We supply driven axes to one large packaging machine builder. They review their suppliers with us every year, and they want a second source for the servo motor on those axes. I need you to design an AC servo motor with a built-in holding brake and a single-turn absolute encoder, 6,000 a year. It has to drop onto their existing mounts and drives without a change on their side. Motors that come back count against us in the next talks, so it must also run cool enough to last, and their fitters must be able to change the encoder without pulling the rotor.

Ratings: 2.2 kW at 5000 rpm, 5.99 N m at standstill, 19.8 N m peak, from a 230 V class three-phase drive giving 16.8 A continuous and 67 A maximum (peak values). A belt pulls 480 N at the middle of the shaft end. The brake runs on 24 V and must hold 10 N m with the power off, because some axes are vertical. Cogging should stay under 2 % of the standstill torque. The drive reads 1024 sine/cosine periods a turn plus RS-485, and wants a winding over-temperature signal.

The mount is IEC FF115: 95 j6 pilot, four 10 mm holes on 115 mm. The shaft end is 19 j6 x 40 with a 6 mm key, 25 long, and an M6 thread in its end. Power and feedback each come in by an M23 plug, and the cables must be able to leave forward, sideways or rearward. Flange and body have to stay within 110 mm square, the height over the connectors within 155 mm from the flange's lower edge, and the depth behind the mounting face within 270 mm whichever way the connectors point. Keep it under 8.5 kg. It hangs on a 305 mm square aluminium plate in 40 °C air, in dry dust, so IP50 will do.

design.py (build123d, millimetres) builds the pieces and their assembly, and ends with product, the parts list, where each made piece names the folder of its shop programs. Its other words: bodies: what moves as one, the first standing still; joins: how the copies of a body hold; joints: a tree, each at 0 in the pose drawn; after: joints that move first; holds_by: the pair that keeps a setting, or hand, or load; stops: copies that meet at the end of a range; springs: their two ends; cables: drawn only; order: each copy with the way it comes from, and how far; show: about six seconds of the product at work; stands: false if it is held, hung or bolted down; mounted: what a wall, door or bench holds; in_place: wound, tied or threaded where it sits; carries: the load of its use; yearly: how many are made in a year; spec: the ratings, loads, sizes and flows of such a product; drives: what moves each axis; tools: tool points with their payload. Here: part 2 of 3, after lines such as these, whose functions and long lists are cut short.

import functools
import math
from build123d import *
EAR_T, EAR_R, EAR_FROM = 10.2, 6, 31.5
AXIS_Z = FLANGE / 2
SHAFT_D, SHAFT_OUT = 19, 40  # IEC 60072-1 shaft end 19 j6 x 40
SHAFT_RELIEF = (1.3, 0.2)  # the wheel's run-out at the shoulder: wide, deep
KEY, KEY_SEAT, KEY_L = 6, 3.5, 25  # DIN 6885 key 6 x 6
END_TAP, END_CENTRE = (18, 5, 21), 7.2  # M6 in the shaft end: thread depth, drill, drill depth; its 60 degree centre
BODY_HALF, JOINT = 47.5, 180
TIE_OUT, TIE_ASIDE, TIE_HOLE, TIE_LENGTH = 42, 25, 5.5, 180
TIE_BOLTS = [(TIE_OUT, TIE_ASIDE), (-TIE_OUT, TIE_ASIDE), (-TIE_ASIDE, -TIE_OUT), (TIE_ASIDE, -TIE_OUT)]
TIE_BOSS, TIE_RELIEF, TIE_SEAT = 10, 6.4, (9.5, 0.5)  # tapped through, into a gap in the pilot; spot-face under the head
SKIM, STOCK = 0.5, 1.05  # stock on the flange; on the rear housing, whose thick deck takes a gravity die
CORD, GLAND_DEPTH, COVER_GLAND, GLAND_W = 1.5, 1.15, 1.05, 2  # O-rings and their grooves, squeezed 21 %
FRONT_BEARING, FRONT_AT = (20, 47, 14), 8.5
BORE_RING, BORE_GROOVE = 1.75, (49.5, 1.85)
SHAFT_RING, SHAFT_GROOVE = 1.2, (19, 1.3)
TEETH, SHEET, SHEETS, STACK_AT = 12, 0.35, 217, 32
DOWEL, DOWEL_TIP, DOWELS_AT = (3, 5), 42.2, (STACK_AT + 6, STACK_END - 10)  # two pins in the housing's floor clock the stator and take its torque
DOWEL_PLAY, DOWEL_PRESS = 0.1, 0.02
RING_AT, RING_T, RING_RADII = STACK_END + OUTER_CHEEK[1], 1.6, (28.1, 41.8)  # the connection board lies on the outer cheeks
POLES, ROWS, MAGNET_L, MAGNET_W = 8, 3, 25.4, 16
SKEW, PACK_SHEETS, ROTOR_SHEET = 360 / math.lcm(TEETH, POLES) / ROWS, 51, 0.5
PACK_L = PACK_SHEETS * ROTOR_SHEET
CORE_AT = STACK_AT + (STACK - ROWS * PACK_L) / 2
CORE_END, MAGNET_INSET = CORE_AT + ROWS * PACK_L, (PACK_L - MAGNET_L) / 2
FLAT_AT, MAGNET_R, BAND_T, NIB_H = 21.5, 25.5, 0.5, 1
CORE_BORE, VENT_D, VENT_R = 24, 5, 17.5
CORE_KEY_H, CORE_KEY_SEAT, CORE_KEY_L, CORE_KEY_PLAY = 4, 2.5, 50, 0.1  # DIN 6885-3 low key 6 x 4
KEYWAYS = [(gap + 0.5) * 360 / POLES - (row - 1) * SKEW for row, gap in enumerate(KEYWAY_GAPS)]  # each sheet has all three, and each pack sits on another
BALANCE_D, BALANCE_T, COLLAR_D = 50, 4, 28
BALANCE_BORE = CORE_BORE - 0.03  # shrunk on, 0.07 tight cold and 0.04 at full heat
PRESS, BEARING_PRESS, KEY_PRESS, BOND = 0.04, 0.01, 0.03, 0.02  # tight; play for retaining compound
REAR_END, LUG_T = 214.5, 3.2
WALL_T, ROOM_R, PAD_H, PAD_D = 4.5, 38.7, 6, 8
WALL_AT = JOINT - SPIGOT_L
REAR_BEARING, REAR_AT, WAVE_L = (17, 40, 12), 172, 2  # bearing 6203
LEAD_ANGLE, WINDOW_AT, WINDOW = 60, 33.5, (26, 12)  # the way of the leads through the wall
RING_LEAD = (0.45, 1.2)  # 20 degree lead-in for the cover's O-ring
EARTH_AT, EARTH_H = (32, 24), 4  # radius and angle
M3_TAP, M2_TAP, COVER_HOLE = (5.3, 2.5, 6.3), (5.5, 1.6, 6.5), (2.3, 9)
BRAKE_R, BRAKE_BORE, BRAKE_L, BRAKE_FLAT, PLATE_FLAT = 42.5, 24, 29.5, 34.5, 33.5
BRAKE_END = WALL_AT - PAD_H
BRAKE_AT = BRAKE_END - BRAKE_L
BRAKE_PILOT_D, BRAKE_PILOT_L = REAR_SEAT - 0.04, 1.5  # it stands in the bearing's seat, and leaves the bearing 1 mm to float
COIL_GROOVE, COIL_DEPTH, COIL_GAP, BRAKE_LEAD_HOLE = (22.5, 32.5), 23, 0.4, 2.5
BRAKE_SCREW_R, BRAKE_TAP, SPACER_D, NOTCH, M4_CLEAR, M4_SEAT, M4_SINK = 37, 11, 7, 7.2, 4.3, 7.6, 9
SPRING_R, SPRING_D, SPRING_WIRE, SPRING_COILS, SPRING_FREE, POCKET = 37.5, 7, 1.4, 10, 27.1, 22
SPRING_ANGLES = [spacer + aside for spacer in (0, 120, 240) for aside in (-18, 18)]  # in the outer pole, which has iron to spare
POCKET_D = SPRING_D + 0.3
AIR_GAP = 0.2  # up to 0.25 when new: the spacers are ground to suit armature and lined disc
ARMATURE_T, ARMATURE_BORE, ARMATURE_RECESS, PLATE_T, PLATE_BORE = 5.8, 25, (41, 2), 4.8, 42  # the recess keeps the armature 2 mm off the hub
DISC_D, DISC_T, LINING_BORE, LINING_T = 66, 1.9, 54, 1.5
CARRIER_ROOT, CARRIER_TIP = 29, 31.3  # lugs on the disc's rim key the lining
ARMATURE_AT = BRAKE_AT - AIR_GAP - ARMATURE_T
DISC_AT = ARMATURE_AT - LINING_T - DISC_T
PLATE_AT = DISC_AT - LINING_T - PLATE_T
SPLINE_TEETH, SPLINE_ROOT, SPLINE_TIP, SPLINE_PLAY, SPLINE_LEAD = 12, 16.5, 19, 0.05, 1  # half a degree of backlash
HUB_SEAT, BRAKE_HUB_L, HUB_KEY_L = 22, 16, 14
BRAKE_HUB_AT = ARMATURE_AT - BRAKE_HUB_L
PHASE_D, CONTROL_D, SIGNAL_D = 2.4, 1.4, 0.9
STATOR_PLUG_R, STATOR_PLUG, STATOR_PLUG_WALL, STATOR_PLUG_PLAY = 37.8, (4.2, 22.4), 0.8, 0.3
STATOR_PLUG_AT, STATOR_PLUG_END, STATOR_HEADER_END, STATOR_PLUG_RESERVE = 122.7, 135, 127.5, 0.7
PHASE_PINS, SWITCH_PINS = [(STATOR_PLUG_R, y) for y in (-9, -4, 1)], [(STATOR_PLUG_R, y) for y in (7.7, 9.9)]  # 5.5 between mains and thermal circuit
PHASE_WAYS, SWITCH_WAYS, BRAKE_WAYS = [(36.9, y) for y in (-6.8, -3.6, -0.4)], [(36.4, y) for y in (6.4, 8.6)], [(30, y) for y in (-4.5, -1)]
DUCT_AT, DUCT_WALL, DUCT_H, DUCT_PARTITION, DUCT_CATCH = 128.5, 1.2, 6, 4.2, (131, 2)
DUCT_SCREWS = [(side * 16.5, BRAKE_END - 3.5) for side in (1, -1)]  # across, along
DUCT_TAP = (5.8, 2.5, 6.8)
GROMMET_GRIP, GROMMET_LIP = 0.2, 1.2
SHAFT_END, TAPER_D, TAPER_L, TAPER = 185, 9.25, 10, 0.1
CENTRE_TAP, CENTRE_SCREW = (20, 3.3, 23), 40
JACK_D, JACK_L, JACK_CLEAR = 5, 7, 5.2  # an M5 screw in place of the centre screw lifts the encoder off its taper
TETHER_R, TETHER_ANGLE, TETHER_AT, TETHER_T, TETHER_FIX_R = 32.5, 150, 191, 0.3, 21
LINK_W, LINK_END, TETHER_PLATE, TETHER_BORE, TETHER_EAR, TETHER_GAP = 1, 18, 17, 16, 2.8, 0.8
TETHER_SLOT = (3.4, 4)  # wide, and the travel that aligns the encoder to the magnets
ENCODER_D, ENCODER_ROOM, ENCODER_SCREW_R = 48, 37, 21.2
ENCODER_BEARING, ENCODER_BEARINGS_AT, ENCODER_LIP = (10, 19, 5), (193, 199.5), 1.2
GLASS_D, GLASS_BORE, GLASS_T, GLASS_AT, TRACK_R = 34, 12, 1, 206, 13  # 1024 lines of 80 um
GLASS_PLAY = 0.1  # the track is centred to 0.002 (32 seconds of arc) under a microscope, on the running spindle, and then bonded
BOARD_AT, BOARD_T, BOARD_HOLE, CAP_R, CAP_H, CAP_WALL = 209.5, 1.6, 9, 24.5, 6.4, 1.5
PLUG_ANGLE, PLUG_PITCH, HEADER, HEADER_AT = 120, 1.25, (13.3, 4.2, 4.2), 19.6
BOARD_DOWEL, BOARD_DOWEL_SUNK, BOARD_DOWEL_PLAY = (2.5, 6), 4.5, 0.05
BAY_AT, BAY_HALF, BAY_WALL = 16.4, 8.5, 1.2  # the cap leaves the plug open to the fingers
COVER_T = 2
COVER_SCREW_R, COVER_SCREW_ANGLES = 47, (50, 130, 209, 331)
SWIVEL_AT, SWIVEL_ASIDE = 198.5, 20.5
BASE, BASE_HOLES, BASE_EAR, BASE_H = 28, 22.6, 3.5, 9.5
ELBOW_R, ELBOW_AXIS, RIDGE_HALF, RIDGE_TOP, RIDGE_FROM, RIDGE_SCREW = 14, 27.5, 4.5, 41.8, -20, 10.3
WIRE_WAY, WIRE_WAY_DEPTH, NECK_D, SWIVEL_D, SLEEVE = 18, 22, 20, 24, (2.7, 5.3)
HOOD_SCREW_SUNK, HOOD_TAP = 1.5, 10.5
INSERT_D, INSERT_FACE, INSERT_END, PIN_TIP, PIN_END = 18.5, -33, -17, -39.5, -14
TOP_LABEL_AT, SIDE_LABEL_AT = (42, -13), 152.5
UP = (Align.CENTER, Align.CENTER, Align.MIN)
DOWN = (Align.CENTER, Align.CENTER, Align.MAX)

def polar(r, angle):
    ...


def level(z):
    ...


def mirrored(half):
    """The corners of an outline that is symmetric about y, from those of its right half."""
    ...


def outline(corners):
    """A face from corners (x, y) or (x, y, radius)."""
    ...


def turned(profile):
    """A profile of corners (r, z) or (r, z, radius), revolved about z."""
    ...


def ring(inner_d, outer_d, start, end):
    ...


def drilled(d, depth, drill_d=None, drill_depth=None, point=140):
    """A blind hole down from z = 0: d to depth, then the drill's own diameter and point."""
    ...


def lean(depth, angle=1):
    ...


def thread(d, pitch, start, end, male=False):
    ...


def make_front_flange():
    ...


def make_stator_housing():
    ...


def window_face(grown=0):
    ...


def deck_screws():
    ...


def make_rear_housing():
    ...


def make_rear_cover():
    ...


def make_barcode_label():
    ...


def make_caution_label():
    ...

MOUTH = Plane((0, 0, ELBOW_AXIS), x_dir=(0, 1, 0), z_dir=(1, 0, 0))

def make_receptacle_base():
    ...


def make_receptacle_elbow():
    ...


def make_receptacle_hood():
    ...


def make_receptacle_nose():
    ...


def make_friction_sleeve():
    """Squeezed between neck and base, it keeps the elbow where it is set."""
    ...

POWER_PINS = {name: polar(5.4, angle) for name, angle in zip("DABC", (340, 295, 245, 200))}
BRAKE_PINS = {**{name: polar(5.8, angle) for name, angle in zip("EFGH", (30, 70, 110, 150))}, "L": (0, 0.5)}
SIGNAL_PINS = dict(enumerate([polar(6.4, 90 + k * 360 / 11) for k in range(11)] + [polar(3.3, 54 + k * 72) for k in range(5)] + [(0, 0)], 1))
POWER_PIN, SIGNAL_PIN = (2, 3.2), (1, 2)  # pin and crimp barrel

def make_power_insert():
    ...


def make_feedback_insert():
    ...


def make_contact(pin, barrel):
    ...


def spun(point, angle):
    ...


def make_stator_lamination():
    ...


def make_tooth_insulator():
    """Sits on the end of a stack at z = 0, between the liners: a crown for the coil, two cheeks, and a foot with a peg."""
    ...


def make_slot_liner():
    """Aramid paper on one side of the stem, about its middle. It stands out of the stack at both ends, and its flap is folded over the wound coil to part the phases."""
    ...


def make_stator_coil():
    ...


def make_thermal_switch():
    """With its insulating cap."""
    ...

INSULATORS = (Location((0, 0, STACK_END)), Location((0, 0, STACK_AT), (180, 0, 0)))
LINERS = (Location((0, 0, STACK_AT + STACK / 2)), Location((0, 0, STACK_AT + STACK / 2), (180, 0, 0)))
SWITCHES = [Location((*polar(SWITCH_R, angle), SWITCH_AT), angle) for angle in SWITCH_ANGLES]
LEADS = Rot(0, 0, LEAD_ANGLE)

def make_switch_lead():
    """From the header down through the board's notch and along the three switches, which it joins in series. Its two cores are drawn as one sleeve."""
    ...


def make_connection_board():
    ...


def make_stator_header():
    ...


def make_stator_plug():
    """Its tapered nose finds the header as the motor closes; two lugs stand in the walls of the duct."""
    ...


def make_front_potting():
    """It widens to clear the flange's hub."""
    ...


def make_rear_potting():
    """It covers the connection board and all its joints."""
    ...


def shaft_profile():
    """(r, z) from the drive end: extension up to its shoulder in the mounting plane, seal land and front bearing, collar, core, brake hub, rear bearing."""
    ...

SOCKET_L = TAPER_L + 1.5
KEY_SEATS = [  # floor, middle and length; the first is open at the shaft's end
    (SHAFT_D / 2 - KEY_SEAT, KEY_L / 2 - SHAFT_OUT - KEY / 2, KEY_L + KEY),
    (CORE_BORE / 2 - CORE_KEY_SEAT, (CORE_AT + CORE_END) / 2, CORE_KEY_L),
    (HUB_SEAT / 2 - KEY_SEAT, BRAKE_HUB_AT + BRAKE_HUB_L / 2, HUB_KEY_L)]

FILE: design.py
def make_shaft():
    with BuildPart() as part:
        add(turned([(0, -SHAFT_OUT), *shaft_profile(), (0, SHAFT_END)]))
        add(ring(SHAFT_GROOVE[0], COLLAR_D, FRONT_AT - SHAFT_GROOVE[1], FRONT_AT), mode=Mode.SUBTRACT)
        add(ring(SHAFT_D - 2 * SHAFT_RELIEF[1], COLLAR_D, -SHAFT_RELIEF[0], 0), mode=Mode.SUBTRACT)
        with Locations(Location((0, 0, -SHAFT_OUT), (180, 0, 0))):
            add(drilled(6, *END_TAP), mode=Mode.SUBTRACT)
            Cone(END_CENTRE / 2 - lean(2, 30), END_CENTRE / 2, 2, align=DOWN, mode=Mode.SUBTRACT)
        with Locations((0, 0, SHAFT_END)):
            add(drilled(4, *CENTRE_TAP), mode=Mode.SUBTRACT)
            Cone(TAPER_D / 2 - 0.5, TAPER_D / 2 + 0.35, 1.5, align=DOWN, mode=Mode.SUBTRACT)
            Cone((TAPER_D - TAPER * SOCKET_L) / 2, TAPER_D / 2, SOCKET_L, align=DOWN, mode=Mode.SUBTRACT)
        for floor, middle, length in KEY_SEATS:
            with BuildSketch(Plane.ZX.offset(floor)):
                with Locations((middle, 0)):
                    SlotCenterToCenter(length - KEY, KEY - KEY_PRESS)  # P9
            extrude(amount=KEY, mode=Mode.SUBTRACT)
    return part.part


def make_key(length, high=KEY, square_end=False):
    """From z = 0 along the shaft, standing on y = 0."""
    with BuildPart() as part:
        with BuildSketch(Plane.ZX):
            with Locations((length / 2, 0)):
                SlotOverall(length, KEY)
            if square_end:
                Rectangle(KEY, KEY, align=(Align.MIN, Align.CENTER))
        extrude(amount=high)
    return part.part


def rotor_corners():
    """A flat for each magnet, between two nibs that place it."""
    half = MAGNET_W / 2 + 0.05
    pole = [(FLAT_AT + NIB_H, -half, 0.3), (FLAT_AT, -half), (FLAT_AT, half), (FLAT_AT + NIB_H, half, 0.3)]
    return [spun(p, k * 360 / POLES) for k in range(POLES) for p in pole]


KEYWAY_HALF, KEYWAY_TO = (KEY + CORE_KEY_PLAY) / 2, CORE_BORE / 2 + CORE_KEY_H - CORE_KEY_SEAT + 0.2


def make_rotor_lamination():
    with BuildPart() as part:
        with BuildSketch():
            add(outline(rotor_corners()))
            Circle(CORE_BORE / 2, mode=Mode.SUBTRACT)
            for angle in KEYWAYS:
                with PolarLocations(KEYWAY_TO / 2, 1, angle):
                    RectangleRounded(KEYWAY_TO, 2 * KEYWAY_HALF, 0.25, mode=Mode.SUBTRACT)
            with PolarLocations(VENT_R, POLES):
                Circle(VENT_D / 2, mode=Mode.SUBTRACT)
        extrude(amount=ROTOR_SHEET)
    return part.part


def make_magnet():
    with BuildPart() as part:
        with BuildSketch():
            Circle(MAGNET_R)
            with Locations((FLAT_AT, 0)):
                Rectangle(MAGNET_R, MAGNET_W, align=(Align.MIN, Align.CENTER), mode=Mode.INTERSECT)
        extrude(amount=MAGNET_L)
    return part.part


def make_magnet_band():
    with BuildPart() as part:
        add(ring(2 * MAGNET_R, 2 * (MAGNET_R + BAND_T), MAGNET_INSET, ROWS * PACK_L - MAGNET_INSET))
    return part.part


def balance_profile():
    """It bears on the core inside the magnets, and is drilled to balance the rotor."""
    bore, rim = BALANCE_BORE / 2, BALANCE_D / 2
    return [(bore + 0.5, 0), (FLAT_AT - 1, 0), (FLAT_AT - 0.6, 0.4), (rim, 0.4), (rim, BALANCE_T - 0.5), (rim - 0.5, BALANCE_T), (bore + 0.5, BALANCE_T), (bore, BALANCE_T - 0.5), (bore, 0.5)]


def make_balance_ring():
    with BuildPart() as part:
        add(turned(balance_profile()))
    return part.part


# Brake

ON_FLAT = LEADS * Plane.YZ.offset(BRAKE_FLAT).location  # x across, y along the shaft, z out from the flat that lets the stator's leads pass


def make_brake_body():
    bore, pilot, end = BRAKE_BORE / 2, BRAKE_PILOT_D / 2, BRAKE_L + BRAKE_PILOT_L
    with BuildPart() as part:
        add(turned([(bore, 0), (BRAKE_R - 0.5, 0), (BRAKE_R, 0.5), (BRAKE_R, BRAKE_L - 0.5), (BRAKE_R - 0.5, BRAKE_L), (pilot, BRAKE_L), (pilot, end - 0.3), (pilot - 0.3, end), (bore, end)]))
        add(ring(2 * COIL_GROOVE[0], 2 * COIL_GROOVE[1], 0, COIL_DEPTH), mode=Mode.SUBTRACT)
        with Locations(ON_FLAT):
            Box(2 * BRAKE_R, 4 * BRAKE_L, BRAKE_R, align=UP, mode=Mode.SUBTRACT)
            with Locations(*[(x, y - BRAKE_AT) for x, y in DUCT_SCREWS]):
                add(drilled(3, *DUCT_TAP), mode=Mode.SUBTRACT)
        with Locations(*[polar(SPRING_R, angle) for angle in SPRING_ANGLES]):
            Cylinder(POCKET_D / 2, POCKET, align=UP, mode=Mode.SUBTRACT)
        with PolarLocations(BRAKE_SCREW_R, 3):
            Cylinder(1.65, BRAKE_L, align=UP, mode=Mode.SUBTRACT)
            with Locations((0, 0, 0), (0, 0, BRAKE_L - BRAKE_TAP)):
                Cylinder(2, BRAKE_TAP, align=UP, mode=Mode.SUBTRACT)
        with Locations(*[(*spun(way, LEAD_ANGLE), COIL_DEPTH) for way in BRAKE_WAYS]):
            Cylinder(BRAKE_LEAD_HOLE / 2, BRAKE_L, align=UP, mode=Mode.SUBTRACT)
    return part.part


def make_brake_coil():
    with BuildPart() as part:
        add(ring(2 * (COIL_GROOVE[0] + COIL_GAP), 2 * (COIL_GROOVE[1] - COIL_GAP), 3 * COIL_GAP, COIL_DEPTH))
    return part.part


def make_brake_potting():
    with BuildPart() as part:
        add(ring(2 * COIL_GROOVE[0], 2 * COIL_GROOVE[1], COIL_GAP, COIL_DEPTH))
        add(make_brake_coil(), mode=Mode.SUBTRACT)
    return part.part


def make_brake_spring():
    with BuildPart() as part:
        add(ring(SPRING_D - 2 * SPRING_WIRE, SPRING_D, 0, POCKET + AIR_GAP))
    return part.part


def brake_plate_face(bore):
    with BuildSketch(mode=Mode.PRIVATE) as face:
        Circle(BRAKE_R)
        Circle(bore / 2, mode=Mode.SUBTRACT)
        with PolarLocations(PLATE_FLAT + 5, 1, LEAD_ANGLE):
            Rectangle(10, 2 * BRAKE_R, mode=Mode.SUBTRACT)
    return face.sketch


def make_armature():
    """Its notches slide on the spacers, which take the braking torque."""
    with BuildPart() as part:
        with BuildSketch():
            add(brake_plate_face(ARMATURE_BORE))
            with PolarLocations(BRAKE_SCREW_R + 5, 3):
                SlotCenterToCenter(10, NOTCH, mode=Mode.SUBTRACT)
        extrude(amount=ARMATURE_T)
        Cylinder(ARMATURE_RECESS[0] / 2, ARMATURE_RECESS[1], align=UP, mode=Mode.SUBTRACT)
    return part.part


def make_brake_plate():
    with BuildPart() as part:
        extrude(brake_plate_face(PLATE_BORE), PLATE_T)
        with PolarLocations(BRAKE_SCREW_R, 3):
            Cylinder(M4_CLEAR / 2, PLATE_T, align=UP, mode=Mode.SUBTRACT)
            Cone(M4_SINK / 2, M4_CLEAR / 2, (M4_SINK - M4_CLEAR) / 2, align=UP, mode=Mode.SUBTRACT)
    return part.part


SPACER_L = BRAKE_AT - PLATE_AT - PLATE_T


def make_brake_spacer():
    r = SPACER_D / 2
    with BuildPart() as part:
        add(turned([(M4_CLEAR / 2, 0), (r - 0.3, 0), (r, 0.3), (r, SPACER_L - 0.3), (r - 0.3, SPACER_L), (M4_CLEAR / 2, SPACER_L)]))
    return part.part


def spline_corners(play=0):
    tooth = [(SPLINE_ROOT + 2 * play, -2.5 - play, 0.6), (SPLINE_TIP + 2 * play, -1.9 - play, 0.6), (SPLINE_TIP + 2 * play, 1.9 + play, 0.6), (SPLINE_ROOT + 2 * play, 2.5 + play, 0.6)]
    return [spun(p, k * 360 / SPLINE_TEETH) for k in range(SPLINE_TEETH) for p in tooth]


def brake_hub_face(bore):
    with BuildSketch(mode=Mode.PRIVATE) as face:
        add(outline(spline_corners()))
        Circle(bore / 2, mode=Mode.SUBTRACT)
        Rectangle(KEY + 0.05, HUB_SEAT / 2 + KEY - KEY_SEAT + 0.3, align=(Align.CENTER, Align.MIN), mode=Mode.SUBTRACT)
    return face.sketch


def brake_hub_blank(bore):
    """Teeth and bore have a lead-in at both ends, each ending in a flat for the punch."""
    seat = HUB_SEAT / 2
    end = [(0, 0.5), (seat + 0.1, 0.5), (seat + 0.7, 0), (SPLINE_ROOT + 0.6, 0), (SPLINE_TIP - 0.2, SPLINE_LEAD), (SPLINE_TIP + 1, SPLINE_LEAD)]
    with BuildPart(mode=Mode.PRIVATE) as part:
        extrude(brake_hub_face(bore), BRAKE_HUB_L)
        add(turned(end + [(r, BRAKE_HUB_L - z) for r, z in reversed(end)]), mode=Mode.INTERSECT)
    return part.part


def make_brake_hub():
    return brake_hub_blank(HUB_SEAT)


def carrier_corners():
    lug = [(CARRIER_ROOT, -5, 1), (CARRIER_TIP, -3.5, 1), (CARRIER_TIP, 3.5, 1), (CARRIER_ROOT, 5, 1)]
    return [spun(p, k * 360 / SPLINE_TEETH) for k in range(SPLINE_TEETH) for p in lug]


def make_brake_disc():
    with BuildPart() as part:
        with BuildSketch():
            add(outline(carrier_corners()))
            add(outline(spline_corners(SPLINE_PLAY)), mode=Mode.SUBTRACT)
        extrude(amount=DISC_T)
    return part.part


def lining_blank(stock):
    with BuildPart(mode=Mode.PRIVATE) as part:
        add(ring(LINING_BORE, DISC_D, -LINING_T - stock, DISC_T + LINING_T + stock))
        add(make_brake_disc(), mode=Mode.SUBTRACT)
    return part.part


def make_brake_lining():
    """Pressed round the disc's rim in one piece, and faced on both sides afterwards: there is no glue line."""
    return lining_blank(0)


# Leads

def make_lead_duct():
    """Screwed to the brake's flat, it holds the stator plug and walls the leads off from disc and armature; a partition keeps the thermal circuit from the phases."""
    inside, length = STATOR_PLUG[1] / 2 + 0.1, BRAKE_END - DUCT_AT
    catch, catch_l = DUCT_CATCH[0], DUCT_CATCH[1] + 0.2
    with BuildPart() as part:
        with BuildSketch():
            with Locations((0, DUCT_AT + length / 2)):
                Rectangle(2 * (inside + DUCT_WALL), length)
            with Locations((0, DUCT_SCREWS[0][1])):
                SlotCenterToCenter(2 * DUCT_SCREWS[0][0], 2 * (BRAKE_END - DUCT_SCREWS[0][1]) - 0.2)
            with Locations(*DUCT_SCREWS):
                Circle(1.6, mode=Mode.SUBTRACT)
        extrude(amount=DUCT_WALL)
        walls = [(side * (inside + DUCT_WALL / 2), start, end) for side in (1, -1) for start, end in ((DUCT_AT, catch - catch_l / 2), (catch + catch_l / 2, BRAKE_END))]
        with BuildSketch(level(DUCT_WALL)):
            for x, start, end in (*walls, (DUCT_PARTITION, STATOR_PLUG_END, BRAKE_END)):
                with Locations((x, (start + end) / 2)):
                    Rectangle(DUCT_WALL, end - start)
        extrude(amount=DUCT_H - DUCT_WALL, taper=1)
    return part.part


def make_lead_grommet():
    """It shuts the window round all seven leads, so that no dust of the brake reaches the encoder. The brake's back keeps it in."""
    nose = WALL_AT + WALL_T - 1
    with BuildPart() as part:
        extrude(level(BRAKE_END) * window_face(GROMMET_LIP), PAD_H)
        extrude(level(WALL_AT) * window_face(GROMMET_GRIP), nose - WALL_AT)
        extrude(level(nose) * window_face(GROMMET_GRIP), 1.5, taper=25)
        for ways, d in ((PHASE_WAYS, PHASE_D), (SWITCH_WAYS + BRAKE_WAYS, CONTROL_D)):
            with Locations(*[(*way, BRAKE_END) for way in ways]):
                Cylinder(d / 2, PAD_H + 2 * WALL_T, align=UP, mode=Mode.SUBTRACT)
    return part.part


# Encoder

ENCODER_AT = TETHER_AT + TETHER_T
ENCODER_SCREWS = [polar(ENCODER_SCREW_R, a) for a in (60, 180, 300)]  # the plug faces +x
BOARD_DOWELS = [polar(ENCODER_SCREW_R, a) for a in (100, 260)]
BOARD_DOWEL_HOLE = (BOARD_DOWEL[0] - DOWEL_PRESS, BOARD_DOWEL_SUNK + 0.5, BOARD_DOWEL[0] - 0.2, BOARD_DOWEL_SUNK + 1)
EARS_ANGLE = TETHER_ANGLE - PLUG_ANGLE + 90
TETHER_SCREWS = [polar(TETHER_FIX_R, EARS_ANGLE + a) for a in (0, 180)]
SPINDLE_RING, SPINDLE_GROOVE = 1, (9.6, 1.1)  # DIN 471


def spindle_profile():
    """(r, z) from the taper's tip: taper, bearing journal, shoulder, flange and pilot of the glass disc."""
    journal, shoulder = (ENCODER_BEARING[0] - BOND) / 2, ENCODER_BEARINGS_AT[1] + ENCODER_BEARING[2]
    tip, pilot = (TAPER_D - TAPER * TAPER_L) / 2, GLASS_BORE / 2 - GLASS_PLAY
    return [(tip - 0.3, SHAFT_END - TAPER_L), (tip + 0.015, SHAFT_END - TAPER_L + 0.3), (TAPER_D / 2, SHAFT_END), (TAPER_D / 2, SHAFT_END + 2), (journal, SHAFT_END + 3), (journal, shoulder),
            (6.2, shoulder), (6.2, GLASS_AT - 1), (8.5, GLASS_AT - 1), (8.5, GLASS_AT), (pilot, GLASS_AT), (pilot, GLASS_AT + GLASS_T)]


def make_encoder_spindle():
    with BuildPart() as part:
        end = GLASS_AT + GLASS_T
        add(turned([(JACK_CLEAR / 2, SHAFT_END - TAPER_L), *spindle_profile(), (JACK_D / 2, end), (JACK_D / 2, end - JACK_L), (JACK_CLEAR / 2, end - JACK_L)]))
        add(ring(SPINDLE_GROOVE[0], GLASS_BORE, ENCODER_BEARINGS_AT[0] - SPINDLE_GROOVE[1], ENCODER_BEARINGS_AT[0]), mode=Mode.SUBTRACT)
    return part.part


def encoder_bore():
    """(r, z) from the board's side: room for the disc, one seat for both bearings, and their lip."""
    room, seat, floor = ENCODER_ROOM / 2, (ENCODER_BEARING[1] + BOND) / 2, ENCODER_BEARINGS_AT[1] + ENCODER_BEARING[2]
    return [(room, BOARD_AT), (room, floor), (seat + 0.3, floor), (seat, floor - 0.3), (seat, ENCODER_BEARINGS_AT[0]), (seat - ENCODER_LIP, ENCODER_BEARINGS_AT[0]), (seat - ENCODER_LIP, ENCODER_AT)]


def make_encoder_body():
    rim = ENCODER_D / 2
    with BuildPart() as part:
        add(turned([(rim, ENCODER_AT), (rim, BOARD_AT), *encoder_bore()]))
        # Only two pads touch the tether
        with BuildSketch(level(ENCODER_AT)):
            Circle(rim)
            with PolarLocations(TETHER_FIX_R - TETHER_EAR, 2, EARS_ANGLE):
                Rectangle(rim, 2 * TETHER_EAR, align=(Align.MIN, Align.CENTER), mode=Mode.SUBTRACT)
        extrude(amount=TETHER_GAP, mode=Mode.SUBTRACT)
        with Locations(*[(x, y, BOARD_AT) for x, y in ENCODER_SCREWS], *[Location((x, y, ENCODER_AT), (180, 0, 0)) for x, y in TETHER_SCREWS]):
            add(drilled(2, *M2_TAP), mode=Mode.SUBTRACT)
        with Locations(*[(x, y, BOARD_AT) for x, y in BOARD_DOWELS]):
            add(drilled(*BOARD_DOWEL_HOLE), mode=Mode.SUBTRACT)
    return part.part


def make_glass_disc():
    with BuildPart() as part:
        add(turned([(GLASS_BORE / 2 + 0.2, 0), (GLASS_D / 2, 0), (GLASS_D / 2, GLASS_T), (GLASS_BORE / 2, GLASS_T), (GLASS_BORE / 2, 0.2)]))
    return part.part


def make_encoder_board():
    with BuildPart() as part:
        with BuildSketch():
            Circle(ENCODER_D / 2)
            Circle(BOARD_HOLE / 2, mode=Mode.SUBTRACT)
            with Locations(*ENCODER_SCREWS):
                Circle(1.1, mode=Mode.SUBTRACT)
            with Locations(*BOARD_DOWELS):
                Circle((BOARD_DOWEL[0] + BOARD_DOWEL_PLAY) / 2, mode=Mode.SUBTRACT)
        extrude(amount=BOARD_T)
    return part.part


def plug_bay(grown=0, high=CAP_H):
    with BuildPart(mode=Mode.PRIVATE) as part:
        start, half = BAY_AT - grown, BAY_HALF + grown
        extrude(outline([(start, -half, 1 + grown), (2 * CAP_R, -half), (2 * CAP_R, half), (start, half, 1 + grown)]), high, taper=-1)
    return part.part


def make_encoder_cap():
    """A tube round the centre screw stands on the board; with the dust plug in it, the disc's room is shut."""
    rim, inside, hole = CAP_R, CAP_H - CAP_WALL, BOARD_HOLE / 2
    with BuildPart() as part:
        add(turned([(rim - CAP_WALL, 0), (rim, 0), (rim - lean(CAP_H), CAP_H, 1.5), (hole + lean(CAP_H, 0.6), CAP_H), (hole, 0), (hole + BAY_WALL, 0),
                    (hole + BAY_WALL + lean(inside), inside, 0.6), (rim - CAP_WALL - lean(inside), inside, 0.6)]))
        with BuildSketch():
            with PolarLocations(ENCODER_SCREW_R, 3, 60):
                Circle(2.4)
                Rectangle(rim - ENCODER_SCREW_R - 1, 4.8, align=(Align.MIN, Align.CENTER))
        extrude(amount=inside + 0.1, taper=-1)
        add(plug_bay(BAY_WALL, inside + 0.1) & ring(0, 2 * rim - CAP_WALL, 0, CAP_H))
        add(plug_bay(), mode=Mode.SUBTRACT)
        with Locations(*ENCODER_SCREWS):
            Cone(1.1, 1.1 + lean(CAP_H, 0.6), CAP_H, align=UP, mode=Mode.SUBTRACT)
    return part.part


def make_dust_plug():
    """Its head lies on z = 0."""
    r = BOARD_HOLE / 2 + GROMMET_GRIP
    with BuildPart() as part:
        add(turned([(0, 1), (r + 1.5, 1), (r + 1.5, 0), (r, 0), (r, -3), (r - 0.5, -4), (r - 1.5, -4), (r - 1.5, 0), (0, 0)]))
    return part.part


def tether_corners():
    """The outline, with two tabs for the housing and two ears for the encoder; and the four windows that free its eight links."""
    link, ear, tab = TETHER_FIX_R + LINK_W / 2, TETHER_FIX_R + TETHER_EAR, TETHER_R + 4.5
    quarter = [(tab, 6.5, 2), (TETHER_R - 4.5, 6.5, 2), (link + 1.5, TETHER_EAR, 1), (link, TETHER_EAR, 0.6), (link, link, 1), (TETHER_EAR, link, 0.6), (TETHER_EAR, ear, 1.5)]
    edge, tongue = link - LINK_W, TETHER_FIX_R - TETHER_EAR
    window = mirrored([(LINK_END - edge + TETHER_PLATE, TETHER_PLATE, 1), (LINK_END, edge, 0.6), (TETHER_EAR, edge, 0.6), (TETHER_EAR, tongue, 1.5)])
    return mirrored([(x, -y, r) for x, y, r in reversed(quarter)] + quarter), [[spun(p, angle) for p in window] for angle in range(0, 360, 90)]


def make_encoder_tether():
    """A flat Oldham coupling. Its links bend, so the encoder follows the shaft sideways at 70 N/mm; they hardly stretch, so it turns at 1700 N m/rad."""
    outside, windows = tether_corners()
    with BuildPart() as part:
        with BuildSketch():
            add(outline(outside))
            for window in windows:
                add(outline(window), mode=Mode.SUBTRACT)
            Circle(TETHER_BORE / 2, mode=Mode.SUBTRACT)
            with PolarLocations(TETHER_R, 2):
                SlotCenterToCenter(TETHER_SLOT[1], TETHER_SLOT[0], rotation=90, mode=Mode.SUBTRACT)
            with PolarLocations(TETHER_FIX_R, 2, 90):
                Circle(1.1, mode=Mode.SUBTRACT)
        extrude(amount=TETHER_T)
    return part.part


PLUG_END, LATCH_AT = HEADER_AT + 5.7, HEADER_AT + 0.3


def make_encoder_plug():
    """JST GH, 8 poles: a rib keys it, and the barb on its top latches in the header's roof."""
    top = HEADER[2] / 2 + 1.3
    with BuildPart() as part:
        with Locations((PLUG_END, 0, HEADER[2] / 2)):
            Box(6.8, HEADER[0] - 2, 2.6, align=(Align.MAX, Align.CENTER, Align.CENTER))
            with Locations((0, 3.5, 1.3)):
                Box(6.8, 1.2, 0.8, align=(Align.MAX, Align.CENTER, Align.CENTER))
        extrude(Plane.XZ * outline([(LATCH_AT - 1, top), (LATCH_AT, top), (LATCH_AT, top + 0.35)]), 1.5, both=True)
    return part.part


def make_encoder_header():
    with BuildPart() as part:
        with Locations((HEADER_AT, 0, 0)):
            Box(HEADER[1], HEADER[0], HEADER[2], align=UP)
        add(make_encoder_plug(), mode=Mode.SUBTRACT)
        with Locations((LATCH_AT, 0, HEADER[2])):
            Box(1.2, 3.4, 1, align=(Align.MAX, Align.CENTER, Align.MAX), mode=Mode.SUBTRACT)
    return part.part


# Standard parts

def make_cap_screw(d, length):
    """ISO 4762."""
    head, key = {4: (7, 3), 5: (8.5, 4)}[d]
    with BuildPart() as part:
        add(turned([(0, -length), (0.38 * d, -length), (d / 2, 0.12 * d - length), (d / 2, 0), (head / 2, 0), (head / 2, 0.9 * d), (head / 2 - 0.08 * d, d), (0, d)]))
        with BuildSketch(level(d)):
            RegularPolygon(key / 2, 6, major_radius=False)
        extrude(amount=-0.55 * d, mode=Mode.SUBTRACT)
    return part.part


def make_pan_screw(d, length, tapping=False):
    """ISO 7045, or its tapping kin."""
    head, high = {2: (4, 1.6), 2.9: (5.5, 2.4), 3: (5.6, 2.4)}[d]
    tip = (0.1 * d, 0.8 * d) if tapping else (0.38 * d, 0.12 * d)
    with BuildPart() as part:
        add(turned([(0, -length), (tip[0], -length), (d / 2, tip[1] - length), (d / 2, 0), (head / 2, 0), (head / 2, 0.85 * high, 0.45 * high), (0.25 * head, high), (0, high)]))
        with BuildSketch(level(high)):
            Rectangle(0.5 * head, 0.12 * head)
            Rectangle(0.12 * head, 0.5 * head)
        extrude(amount=-0.55 * high, mode=Mode.SUBTRACT)
    return part.part


def make_button_screw(d, length):
    """ISO 7380."""
    head, high, key = 1.88 * d, 0.56 * d, 0.6 * d
    with BuildPart() as part:
        add(turned([(0, -length), (0.38 * d, -length), (d / 2, 0.12 * d - length), (d / 2, 0), (head / 2, 0), (head / 2, 0.78 * high, 0.64 * high), (0.4 * d, high), (0, high)]))
        with BuildSketch(level(high)):
            RegularPolygon(key / 2, 6, major_radius=False)
        extrude(amount=-0.7 * high, mode=Mode.SUBTRACT)
    return part.part


def make_countersunk_screw(d, length):
    """ISO 10642."""
    head = 2.24 * d
    with BuildPart() as part:
        add(turned([(0, -length), (0.38 * d, -length), (d / 2, 0.12 * d - length), (d / 2, (d - head) / 2), (head / 2, 0), (0, 0)]))
        with BuildSketch():
            RegularPolygon(0.3125 * d, 6, major_radius=False)
        extrude(amount=-0.4 * d, mode=Mode.SUBTRACT)
    return part.part


def make_dowel(d, length):
    """ISO 2338."""
    with BuildPart() as part:
        add(turned([(0, 0), (0.4 * d, 0), (d / 2, 0.1 * d), (d / 2, length - 0.1 * d), (0.4 * d, length), (0, length)]))
    return part.part


def make_washer():
    """ISO 7089 M3."""
    with BuildPart() as part:
        add(ring(3.2, 7, 0, 0.5))
    return part.part


def make_bearing_rings(bore, outside, width):
    """The inner ring with its raceway, and the outer ring with the track of the balls."""
    depth, r = (outside - bore) / 2, outside / 2
    land, pitch, ball = bore / 2 + 0.32 * depth, (bore + outside) / 4, 0.26 * depth
    with BuildPart() as inner:
        add(turned([(bore / 2 + 0.3, 0), (land, 0), (land, width), (bore / 2 + 0.3, width), (bore / 2, width - 0.3), (bore / 2, 0.3)]))
        with Locations((0, 0, width / 2)):
            Torus(pitch, ball + 0.01, mode=Mode.SUBTRACT)
    with BuildPart() as outer:
        add(turned([(land + 0.2, 0), (r - 0.3, 0), (r, 0.3), (r, width - 0.3), (r - 0.3, width), (land + 0.2, width)]))
        with Locations((0, 0, width / 2)):
            Torus(pitch, ball)
    return inner.part, outer.part

def make_circlip(groove, width, thickness):
    """DIN 471 on a shaft; with a negative width, DIN 472 in a bore."""
    size, way = abs(width), math.copysign(1, width)
    with BuildPart() as part:
        with BuildSketch():
            with Locations((0, -0.2 * size)):
                Circle(groove / 2 + 0.8 * width)
            if width < 0:
                Circle(groove / 2)
                with Locations((0, 0.2 * size)):
                    Circle(groove / 2 + 0.8 * width, mode=Mode.SUBTRACT)
            eyes = [(side * 1.1 * size, math.sqrt((groove / 2 + way * 0.7 * size) ** 2 - (1.1 * size) ** 2)) for side in (1, -1)]
            with Locations(*eyes):
                Circle(0.65 * size)
                Circle(0.28 * size, mode=Mode.SUBTRACT)
            if width > 0:
                Circle(groove / 2, mode=Mode.SUBTRACT)
            Rectangle(1.1 * size, groove, align=(Align.CENTER, Align.MIN), mode=Mode.SUBTRACT)
        extrude(amount=thickness)
    return part.part


def make_wave_spring(inside, outside, strip, room):
    """Three waves, drawn 0.1 into what they press on."""
    steps, rise = 24, room + 0.2 - strip
    edges = [Edge.make_spline([(*polar(d / 2, k * 360 / steps), rise / 2 * (1 + math.cos(3 * k * 2 * math.pi / steps)) - 0.1) for k in range(steps)], periodic=True, parameters=list(range(steps + 1)))
             for d in (inside, outside)]
    with BuildPart() as part:
        add(Solid.extrude(Face.make_surface_from_curves(*edges), (0, 0, strip)))
    return part.part


def make_o_ring(bore, cord):
    with BuildPart() as part:
        Torus((bore + cord) / 2, cord / 2)
    return part.part


LUG_REACH, LUG_TOP, LUG_SHEET, LOCK_T = 6, 8, 0.8, 0.4


def make_earth_lug():
    """Ring terminal, its barrel bent upright."""
    with BuildPart() as part:
        with BuildSketch():
            Circle(3.2)
            Rectangle(3.6, LUG_REACH + 1.8, align=(Align.CENTER, Align.MIN))
            Circle(1.6, mode=Mode.SUBTRACT)
        extrude(amount=LUG_SHEET)
        with Locations((0, LUG_REACH)):
            Cylinder(1.75, LUG_TOP, align=UP)
    return part.part


def make_lock_washer():
    """DIN 6798 A, its teeth pressed flat."""
    with BuildPart() as part:
        add(ring(3.2, 6, 0, LOCK_T))
    return part.part


# Places

MOTOR = Plane((0, 0, AXIS_Z), x_dir=(0, 1, 0), z_dir=(1, 0, 0)).location
DECK_Z = AXIS_Z + BODY_HALF
POWER, FEEDBACK = (Location((SWIVEL_AT, side * SWIVEL_ASIDE, DECK_Z)) for side in (1, -1))
SPIGOT_RING, COVER_RING, SWIVEL_RING, BASE_RING = (84.8, CORD), (81.4, CORD), (22.2, 1), (24, 1)  # as stretched in their grooves
EARTH_PLACE = Location((*polar(*EARTH_AT), WALL_AT + WALL_T + EARTH_H), 25)
PACK_ANGLES = [90 - keyway for keyway in KEYWAYS]  # the key is up
MAGNET_PLACES = [(row, angle + k * 360 / POLES) for row, angle in enumerate(PACK_ANGLES) for k in range(POLES)]


def at(z, angle=0, xy=(0, 0), flip=False):
    """A place on the shaft's axis, turned about it; flip points z to the drive end."""
    return MOTOR * Rot(0, 0, angle) * Location((*xy, z), (180 * flip, 0, 0))


if __name__ == "__main__":
    teeth, thirds = range(0, 360, 360 // TEETH), (0, 120, 240)
    sheets = [STACK_AT + k * SHEET for k in range(SHEETS)]
    stator_lamination, insulator, liner, coil = make_stator_lamination(), make_tooth_insulator(), make_slot_liner(), make_stator_coil()
    rotor_lamination, magnet, balance_ring = make_rotor_lamination(), make_magnet(), make_balance_ring()
    spring, spacer, switch, caution_label = make_brake_spring(), make_brake_spacer(), make_thermal_switch(), make_caution_label()
    stator_dowel, board_dowel, duct_screw = make_dowel(*DOWEL), make_dowel(*BOARD_DOWEL), make_pan_screw(3, 6)
    base, elbow, hood, nose, sleeve = make_receptacle_base(), make_receptacle_elbow(), make_receptacle_hood(), make_receptacle_nose(), make_friction_sleeve()
    power_contact, signal_contact = make_contact(*POWER_PIN), make_contact(*SIGNAL_PIN)
    front_inner, front_outer = make_bearing_rings(*FRONT_BEARING)
    rear_inner, rear_outer = make_bearing_rings(*REAR_BEARING)
    encoder_inner, encoder_outer = make_bearing_rings(*ENCODER_BEARING)
    spigot_ring, swivel_ring, base_ring, washer = make_o_ring(*SPIGOT_RING), make_o_ring(*SWIVEL_RING), make_o_ring(*BASE_RING), make_washer()
    tie_bolt, plate_screw, brake_screw = make_cap_screw(5, TIE_LENGTH), make_countersunk_screw(4, 25), make_cap_screw(4, 20)
    base_screw, tether_screw, cover_screw = make_pan_screw(3, 8), make_pan_screw(3, 5), make_pan_screw(2.9, 9.5, tapping=True)
    cap_screw, ear_screw, hood_screw = make_pan_screw(2, 12), make_pan_screw(2, 5), make_button_screw(2.5, 8)
    board_top, preload_at = BOARD_AT + BOARD_T, ENCODER_BEARINGS_AT[0] + ENCODER_BEARING[2]

    assembly = Compound(children=[
        at(0) * make_stator_housing(),  # Stator housing-1
        at(0) * make_front_flange(),  # Front flange-1
        at(0) * make_rear_housing(),  # Rear housing-1
        at(0) * make_rear_cover(),  # Rear cover-1
        *[at(z) * spigot_ring for z in (EAR_T + GLAND_W / 2, JOINT - GLAND_W / 2)],  # Housing O-ring
        at(REAR_END - RING_LEAD[1] - GLAND_W / 2) * make_o_ring(*COVER_RING),  # Cover O-ring-1
        *[at(JOINT + LUG_T - TIE_SEAT[1], xy=xy) * tie_bolt for xy in TIE_BOLTS],  # Tie bolt
        *[at(REAR_END + COVER_T, a, (COVER_SCREW_R, 0)) * cover_screw for a in COVER_SCREW_ANGLES],  # Cover screw
        Location((*TOP_LABEL_AT, DECK_Z)) * make_barcode_label(),  # Top label-1
        *[Location((SIDE_LABEL_AT, side * BODY_HALF, AXIS_Z), (-90 * side, 0, 0)) * caution_label for side in (1, -1)],  # Side label
        *[at(z, a) * stator_lamination for a in teeth for z in sheets],  # Stator lamination
        *[at(0, a) * end * insulator for a in teeth for end in INSULATORS],  # Tooth insulator
        *[at(0, a) * side * liner for a in teeth for side in LINERS],  # Slot liner
        *[at(0, a) * coil for a in teeth],  # Stator coil
        *[at(0) * place * switch for place in SWITCHES],  # Thermal switch
        at(0) * make_switch_lead(),  # Switch lead-1
        at(RING_AT) * make_connection_board(),  # Connection board-1
        at(0, LEAD_ANGLE) * make_stator_header(),  # Stator header-1
        *[at(z, xy=(0, -DOWEL_TIP)) * Rot(90, 0, 0) * stator_dowel for z in DOWELS_AT],  # Stator dowel
        at(0) * make_front_potting(),  # Front potting-1
        at(0) * make_rear_potting(),  # Rear potting-1
        at(0) * make_shaft(),  # Shaft-1
        at(-SHAFT_OUT, xy=(0, SHAFT_D / 2 - KEY_SEAT)) * make_key(KEY_L, square_end=True),  # Shaft key-1
        at((CORE_AT + CORE_END - CORE_KEY_L) / 2, xy=(0, CORE_BORE / 2 - CORE_KEY_SEAT)) * make_key(CORE_KEY_L, CORE_KEY_H),  # Core key-1
        *[at(CORE_AT + row * PACK_L + k * ROTOR_SHEET, a) * rotor_lamination for row, a in enumerate(PACK_ANGLES) for k in range(PACK_SHEETS)],  # Rotor lamination
        *[at(CORE_AT + row * PACK_L + MAGNET_INSET, a) * magnet for row, a in MAGNET_PLACES],  # Magnet
        at(CORE_AT) * make_magnet_band(),  # Magnet band-1
        *[place * balance_ring for place in (at(CORE_AT, flip=True), at(CORE_END))],  # Balance ring
        at(FRONT_AT) * front_inner,  # Front bearing inner ring-1
        at(FRONT_AT) * front_outer,  # Front bearing outer ring-1
        at(FRONT_AT + FRONT_BEARING[2]) * make_circlip(BORE_GROOVE[0], -4.4, BORE_RING),  # Bore circlip-1
        at(FRONT_AT - SHAFT_RING) * make_circlip(SHAFT_GROOVE[0], 2.6, SHAFT_RING),  # Shaft circlip-1
        at(REAR_AT) * rear_inner,  # Rear bearing inner ring-1
        at(REAR_AT) * rear_outer,  # Rear bearing outer ring-1
        at(REAR_AT + REAR_BEARING[2]) * make_wave_spring(33, 39.2, 0.5, WAVE_L),  # Wave spring-1
        at(BRAKE_HUB_AT) * make_brake_hub(),  # Brake hub-1
        at(BRAKE_HUB_AT + (BRAKE_HUB_L - HUB_KEY_L) / 2, xy=(0, HUB_SEAT / 2 - KEY_SEAT)) * make_key(HUB_KEY_L),  # Hub key-1
        at(DISC_AT) * make_brake_disc(),  # Brake disc-1
        at(DISC_AT) * make_brake_lining(),  # Brake lining-1
        at(PLATE_AT) * make_brake_plate(),  # Brake plate-1
        at(ARMATURE_AT) * make_armature(),  # Armature-1
        at(BRAKE_AT) * make_brake_body(),  # Brake body-1
        at(BRAKE_AT) * make_brake_coil(),  # Brake coil-1
        at(BRAKE_AT) * make_brake_potting(),  # Brake potting-1
        *[at(BRAKE_AT - AIR_GAP, a, (SPRING_R, 0)) * spring for a in SPRING_ANGLES],  # Brake spring
        *[at(PLATE_AT + PLATE_T, a, (BRAKE_SCREW_R, 0)) * spacer for a in thirds],  # Brake spacer
        *[at(PLATE_AT, a, (BRAKE_SCREW_R, 0), flip=True) * plate_screw for a in thirds],  # Plate screw
        *[at(WALL_AT + WALL_T, a, (BRAKE_SCREW_R, 0)) * brake_screw for a in thirds],  # Brake screw
        at(0) * make_encoder_spindle(),  # Encoder spindle-1
        at(GLASS_AT) * make_glass_disc(),  # Glass disc-1
        at(GLASS_AT + GLASS_T) * make_cap_screw(4, CENTRE_SCREW),  # Centre screw-1
        at(ENCODER_BEARINGS_AT[0] - SPINDLE_RING) * make_circlip(SPINDLE_GROOVE[0], 1.8, SPINDLE_RING),  # Spindle circlip-1
        *[at(z) * encoder_inner for z in ENCODER_BEARINGS_AT],  # Encoder bearing inner ring
        *[at(z) * encoder_outer for z in ENCODER_BEARINGS_AT],  # Encoder bearing outer ring
        at(preload_at) * make_wave_spring(15.8, 18.6, 0.2, ENCODER_BEARINGS_AT[1] - preload_at),  # Encoder wave spring-1
        at(0, PLUG_ANGLE) * make_encoder_body(),  # Encoder body-1
        *[at(BOARD_AT - BOARD_DOWEL_SUNK, PLUG_ANGLE, xy) * board_dowel for xy in BOARD_DOWELS],  # Board dowel
        at(BOARD_AT, PLUG_ANGLE) * make_encoder_board(),  # Encoder board-1
        at(board_top, PLUG_ANGLE) * make_encoder_header(),  # Encoder header-1
        at(board_top, PLUG_ANGLE) * make_encoder_plug(),  # Encoder plug-1
        at(board_top, PLUG_ANGLE) * make_encoder_cap(),  # Encoder cap-1
        at(board_top + CAP_H) * make_dust_plug(),  # Dust plug-1
        *[at(board_top + CAP_H, PLUG_ANGLE, xy) * cap_screw for xy in ENCODER_SCREWS],  # Cap screw
        at(TETHER_AT, TETHER_ANGLE) * make_encoder_tether(),  # Encoder tether-1
        *[at(TETHER_AT, PLUG_ANGLE, xy, flip=True) * ear_screw for xy in TETHER_SCREWS],  # Ear screw
        *[at(ENCODER_AT, TETHER_ANGLE + a, (TETHER_R, 0)) * washer for a in (0, 180)],  # Tether washer
        *[at(ENCODER_AT + 0.5, TETHER_ANGLE + a, (TETHER_R, 0)) * tether_screw for a in (0, 180)],  # Tether screw
        at(0) * EARTH_PLACE * make_earth_lug(),  # Earth lug-1
        at(LUG_SHEET) * EARTH_PLACE * make_lock_washer(),  # Earth washer-1
        at(LUG_SHEET + LOCK_T) * EARTH_PLACE * tether_screw,  # Earth screw-1
        at(0) * ON_FLAT * make_lead_duct(),  # Lead duct-1
        *[at(0) * ON_FLAT * Pos(x, y, DUCT_WALL) * duct_screw for x, y in DUCT_SCREWS],  # Duct screw
        at(0, LEAD_ANGLE) * make_stator_plug(),  # Stator plug-1
        at(0, LEAD_ANGLE) * make_lead_grommet(),  # Lead grommet-1
        *[place * base for place in (POWER * Rot(0, 0, 180), FEEDBACK)],  # Receptacle base
        *[place * elbow for place in (POWER, FEEDBACK)],  # Receptacle elbow
        *[place * hood for place in (POWER, FEEDBACK)],  # Receptacle hood
        *[place * Pos(RIDGE_SCREW, 0, RIDGE_TOP - HOOD_SCREW_SUNK) * hood_screw for place in (POWER, FEEDBACK)],  # Hood screw
        *[place * sleeve for place in (POWER, FEEDBACK)],  # Friction sleeve
        *[place * Pos(0, 0, SLEEVE[1] + 1.2) * swivel_ring for place in (POWER, FEEDBACK)],  # Swivel O-ring
        *[place * Pos(0, 0, 0.4) * base_ring for place in (POWER, FEEDBACK)],  # Base O-ring
        POWER * nose,  # Power nose-1
        FEEDBACK * nose,  # Feedback nose-1
        POWER * make_power_insert(),  # Power insert-1
        FEEDBACK * make_feedback_insert(),  # Feedback insert-1
        *[POWER * MOUTH.location * Pos(xy) * power_contact for xy in POWER_PINS.values()],  # Power contact
        *[place * MOUTH.location * Pos(xy) * signal_contact for place, pins in ((POWER, BRAKE_PINS), (FEEDBACK, SIGNAL_PINS)) for xy in pins.values()],  # Signal contact
        *[Location((z, x, DECK_Z + BASE_EAR)) * base_screw for x, z in deck_screws()],  # Base screw
    ])


# The product

def copies(piece, count, first=1):
    return [f"{piece}-{k}" for k in range(first, first + count)]


def world(x, y, z):
    """A point given about the shaft."""
    return [z, x, y + AXIS_Z]


def stop(point, heading, angle=0, body="frame"):
    """A point of a cable and its heading, given about the shaft and turned by angle."""
    (x, y, z), (u, v, w) = spun(point, angle), spun(heading, angle)
    return [body, world(x, y, z), [w, u, v]]


def to_pin(body, side, pin, back):
    """Up the column, back from its axis, and round the bend into a contact's barrel."""
    x, y = side * SWIVEL_ASIDE + pin[0], BODY_HALF + ELBOW_AXIS + pin[1]
    rise = [stop((x, BODY_HALF - 4, SWIVEL_AT + back), (0, 1, 0))]
    return rise + [stop((x, y - 9, SWIVEL_AT + back), (0, 1, 0), body=body), stop((x, y, SWIVEL_AT + back - 9), (0, 0, -1), body=body), stop((x, y, SWIVEL_AT + PIN_END), (0, 0, -1), body=body)]


def cable(d, colour, *points):
    return {"d": d, "finish": colour, "through": list(points)}


PITCH = 360 / TEETH
AFT, FORE, ROUND = (0, 0, 1), (0, 0, -1), (0, 1, 0)


def from_plug(pin, way, end):
    """From the stator plug along the duct and through the grommet."""
    return [stop((*place, z), AFT, LEAD_ANGLE) for place, z in ((pin, STATOR_PLUG_END), (way, STATOR_PLUG_END + 15), (way, BRAKE_END), (way, end))]


def phase_cable(k, colour):
    return cable(PHASE_D, colour, *from_plug(PHASE_PINS[k], PHASE_WAYS[k], WALL_AT + WALL_T + 7), *to_pin("power elbow", 1, POWER_PINS["ABC"[k]], -1))


def brake_cable(k, pin, colour):
    return cable(CONTROL_D, colour, *[stop((*BRAKE_WAYS[k], z), AFT, LEAD_ANGLE) for z in (BRAKE_AT + COIL_DEPTH, SWIVEL_AT - 7)], *to_pin("power elbow", 1, BRAKE_PINS[pin], 4))


def earth_cable():
    x, y, z = (EARTH_PLACE * Pos(0, LUG_REACH, LUG_TOP)).position
    return cable(PHASE_D, "#7fb224 plastic", stop((x, y, z), AFT), stop((x - 0.5, y + 9, SWIVEL_AT + 2), (0, 1, 0)), *to_pin("power elbow", 1, POWER_PINS["D"], 2))


def switch_cable(k, pin):
    """Double insulated, and round the encoder to the feedback receptacle, away from the phases."""
    r, z = 35.3 + 0.2 * k, WALL_AT + WALL_T + 7.4 - 1.7 * k
    return cable(CONTROL_D, "blue plastic", *from_plug(SWITCH_PINS[k], SWITCH_WAYS[k], z - 5), stop((r, 0, z), ROUND, 80 + 3 * k), stop((r, 0, z), ROUND, 106 + 3 * k),
                 stop((r - 1, 0, z + 6), AFT, 116 + 3 * k), *to_pin("feedback elbow", -1, SIGNAL_PINS[pin], 0))


def encoder_cable(k, pin, colour):
    aside, z, r = (k - 3.5) * PLUG_PITCH, BOARD_AT + BOARD_T + HEADER[2] / 2, PLUG_END
    return cable(SIGNAL_D, colour, stop((r, aside, z), (1, 0, 0), PLUG_ANGLE), stop((r + 5.5, aside, z - 5.5), FORE, PLUG_ANGLE),
                 *to_pin("feedback elbow", -1, SIGNAL_PINS[pin], SIGNAL_PINS[pin][1] / 2))


def tooth_group(t):
    """The sheets are stacked and bonded under the press, and reach the line as a pack."""
    name = lambda piece, count: copies(piece, count, t * count + 1)
    (rear, front), (left, right) = name("Tooth insulator", 2), name("Slot liner", 2)
    across = [0, *polar(1, t * PITCH + 90)]
    return {"group": f"tooth {t + 1}", "steps": [
        *[{"put": [sheet], "from": REAR, "travel": 5} for sheet in name("Stator lamination", SHEETS)],
        {"put": [left], "from": across, "travel": 15}, {"put": [right], "from": [-v for v in across], "travel": 15},
        {"put": [rear], "from": REAR, "travel": 10}, {"put": [front], "from": FRONT, "travel": 10},
        {"put": name("Stator coil", 1), "in_place": "wound"}]}


def tooth_joins(t):
    name = lambda piece, count: copies(piece, count, t * count + 1)
    sheets, (rear, front), (coil,) = name("Stator lamination", SHEETS), name("Tooth insulator", 2), name("Stator coil", 1)
    return [*[[a, b, "glue"] for a, b in zip(sheets, sheets[1:])],  # bonding varnish
            [coil, rear, "tie"], [coil, front, "tie"], [coil, "Connection board-1", "solder"], [coil, "Front potting-1", "glue"], [coil, "Rear potting-1", "glue"],
            [sheets[0], "Front potting-1", "glue"], [sheets[-1], "Rear potting-1", "glue"]]


def put(*names, way, travel):
    return {"put": [n for name in names for n in ([name] if isinstance(name, str) else name)], "from": way, "travel": travel}


def made(folder, material, finish, **more):
    return {"folder": folder, "material": material, "finish": finish, **more}


def bought(name, finish, material, grams, **more):
    return {"bought": name, "finish": finish, "material": material, "grams": grams, **more}


REAR, FRONT, ABOVE, OUTWARD = [1, 0, 0], [-1, 0, 0], [0, 0, 1], [0, *polar(1, LEAD_ANGLE)]
BLACK, SWIVEL, HOOD = "#17181b paint", "M23 angled receptacle: flange with rotatable elbow", "M23 angled receptacle: hood with nose, insert and crimp contacts, 630 V 30 A"
PACKS = [copies("Rotor lamination", PACK_SHEETS, row * PACK_SHEETS + 1) for row in range(ROWS)]
ROTOR_SHEETS, MAGNETS, BRAKE_SPRINGS = sum(PACKS, []), copies("Magnet", ROWS * POLES), copies("Brake spring", len(SPRING_ANGLES))
HOODS = {1: ["Receptacle hood-1", "Power nose-1", "Power insert-1", *copies("Power contact", 4), *copies("Signal contact", 5)],
         2: ["Receptacle hood-2", "Feedback nose-1", "Feedback insert-1", *copies("Signal contact", 17, 6)]}

product = {
    "name": "AC servo motor, 2.2 kW, with holding brake and absolute encoder",
    "yearly": 6000,
    "pieces": {
        "Stator housing": made("stator_housing", "aluminium 6063-T6", BLACK),
        "Front flange": made("front_flange", "aluminium A380", BLACK, threads=[thread(5, 0.8, (x, y, EAR_T), (x, y, SKIM)) for x, y in TIE_BOLTS]),
        "Rear housing": made("rear_housing", "aluminium A356", BLACK),
        "Rear cover": made("rear_cover", "aluminium A380", BLACK),
        "Top label": made("top_label", "PET", "white plastic"),
        "Side label": made("side_label", "PET", "white plastic"),
        "Stator lamination": made("stator_lamination", "electrical steel M270-35A", "steel"),
        "Rotor lamination": made("rotor_lamination", "steel DC01", "steel"),  # with bonding varnish
        "Tooth insulator": made("tooth_insulator", "PBT-GF30 V0", "#e6dfc8 plastic"),
        "Connection board": made("connection_board", "FR4", "green plastic"),
        "Lead duct": made("lead_duct", "PBT-GF30 V0", "#e6dfc8 plastic"),
        "Lead grommet": made("lead_grommet", "silicone", "#b5482e rubber"),
        "Shaft": made("shaft", "steel C45", "steel"),
        "Balance ring": made("balance_ring", "aluminium 6061-T6", "aluminium"),
        "Brake body": made("brake_body", "mild steel S235", "zinc steel"),
        "Armature": made("armature", "mild steel S235", "blackened steel"),
        "Brake plate": made("brake_plate", "mild steel S235", "blackened steel"),
        "Brake spacer": made("brake_spacer", "free-cutting steel 11SMnPb30", "steel"),
        "Brake spring": made("brake_spring", "spring steel", "steel"),  # settled hot under load; then each must give 102 to 110 N at 22.35, its length at the worn gap
        "Brake hub": made("brake_hub", "sintered steel", "steel"),
        "Brake disc": made("brake_disc", "steel C45", "steel"),
        "Brake lining": made("brake_lining", "bakelite", "#4d3b2a plastic"),  # phenolic friction compound for holding brakes, static friction 0.4 or more
        "Encoder spindle": made("encoder_spindle", "stainless steel 303", "stainless steel"),
        "Encoder body": made("encoder_body", "aluminium 6061-T6", "aluminium"),
        "Encoder board": made("encoder_board", "FR4", "green plastic"),
        "Encoder cap": made("encoder_cap", "PBT-GF30", "black plastic"),
        "Encoder tether": made("encoder_tether", "stainless spring steel 301", "stainless steel", flexible=True),
        "Stator coil": bought("enamelled copper wire 1.25 mm class H, 18 turns", "copper", "copper", 40),
        "Slot liner": bought("aramid slot paper 0.25 mm", "#efe3b8 plastic", "paper", 0.6),
        "Front potting": bought("epoxy potting resin, heat conducting", "#9a6a22 plastic", "epoxy resin", 42),
        "Rear potting": bought("epoxy potting resin, heat conducting", "#9a6a22 plastic", "epoxy resin", 51),
        "Thermal switch": bought("bimetal thermal cut-out in an insulating cap for 3.75 kV, 11 x 4.4 x 2.8, 155 C, normally closed, 250 V 2 A", "white plastic", "PBT", 0.6),
        "Switch lead": bought("two-core wire 0.14 mm2, double insulated with PTFE, 3.75 kV", "blue plastic", "copper", 0.5),
        "Stator header": bought("blind-mate connector, board half with pins: 5 poles, three for 400 V 25 A, 150 C", "black plastic", "PPS-GF40", 2),
        "Stator plug": bought("blind-mate connector, keyed wire half with floating crimp contacts: 5 poles, three for 400 V 25 A, 150 C", "#e9e2cf plastic", "PPS-GF40", 3),
        "Stator dowel": {"bought": "ISO2338 3x5"},
        "Board dowel": {"bought": "ISO2338 2.5x6"},
        "Magnet": bought("NdFeB N45SH loaf magnet 25.4 x 16 x 4, nickel plated", "nickel", "neodymium magnet", 10.9),
        "Magnet band": bought("glass-fibre banding tape, epoxy impregnated", "#cfd2b4 plastic", "glass fibre", 11),
        "Shaft key": bought("DIN 6885 AB parallel key 6 x 6 x 25", "steel", "steel C45", 6.9),
        "Core key": bought("DIN 6885-3 A low parallel key 6 x 4 x 50", "steel", "steel C45", 9.2),
        "Hub key": bought("DIN 6885 A parallel key 6 x 6 x 14", "steel", "steel C45", 3.6),
        # All four bearings are sealed and greased for life; balls, cage and seals are drawn with the outer ring
        "Front bearing inner ring": {"bought": "BEARING 6204"},
        "Front bearing outer ring": {"bought": "BEARING 6204"},
        "Rear bearing inner ring": {"bought": "BEARING 6203"},
        "Rear bearing outer ring": {"bought": "BEARING 6203"},
        "Encoder bearing inner ring": {"bought": "BEARING 6800"},
        "Encoder bearing outer ring": {"bought": "BEARING 6800"},
        "Bore circlip": bought("DIN 472 circlip 47 x 1.75", "blackened steel", "spring steel", 7, flexible=True),
        "Shaft circlip": bought("DIN 471 circlip 20 x 1.2", "blackened steel", "spring steel", 1.3, flexible=True),
        "Spindle circlip": bought("DIN 471 circlip 10 x 1", "blackened steel", "spring steel", 0.4, flexible=True),
        "Wave spring": bought("wave spring washer 39.2 x 33 x 0.5, free height 3.5, 100 N", "steel", "spring steel", 1.4, flexible=True),
        "Encoder wave spring": bought("wave spring washer 18.6 x 15.8 x 0.2, free height 2.4, 15 N", "steel", "spring steel", 0.1, flexible=True),
        "Brake coil": bought("self-bonding enamelled copper wire 0.375 mm, 1270 turns, coil 24 V 17 W", "copper", "copper", 222),
        "Brake potting": bought("epoxy potting resin", "black plastic", "epoxy resin", 6),
        "Dust plug": bought("silicone blanking plug 9 mm", "#b5482e rubber", "silicone", 0.3),
        "Glass disc": bought("chrome-on-glass code disc 34 x 12 x 1, 1024 lines and absolute track", "clear", "glass", 2),
        "Encoder header": bought("JST GH 8-pole side-entry header", "#e9e2cf plastic", "PA6", 0.3),
        "Encoder plug": bought("JST GH 8-pole keyed plug with latch", "white plastic", "PA6", 0.2),
        "Earth lug": bought("ring terminal M3 for 1.5 mm2, tinned", "tin", "copper", 0.8),
        "Receptacle base": bought(SWIVEL, BLACK, "zinc", 16),
        "Receptacle elbow": bought(SWIVEL, "#202226 paint", "zinc", 45, threads=[thread(2.5, 0.45, (RIDGE_SCREW, 0, RIDGE_TOP - 5), (RIDGE_SCREW, 0, RIDGE_TOP - HOOD_TAP))]),
        "Receptacle hood": bought(HOOD, "#202226 paint", "zinc", 52),
        "Power nose": bought(HOOD, "#d6d2a6 metal", "zinc", 13),
        "Feedback nose": bought(HOOD, "nickel", "zinc", 13),
        "Power insert": bought(HOOD, "#d9731a plastic", "PA6", 5),
        "Feedback insert": bought(HOOD, "#2d7a46 plastic", "PA6", 5),
        "Power contact": bought(HOOD, "gold", "brass", 1.2),
        "Signal contact": bought(HOOD, "gold", "brass", 0.4),
        "Friction sleeve": bought(SWIVEL, "grey plastic", "TPU", 0.4),
        "Swivel O-ring": bought(SWIVEL, "black rubber", "rubber FKM", 0.1),
        "Base O-ring": bought(SWIVEL, "black rubber", "rubber FKM", 0.1),
        "Housing O-ring": {"bought": "ORING 84x1.5", "material": "rubber FKM"},
        "Cover O-ring": {"bought": "ORING 81x1.5", "material": "rubber FKM"},
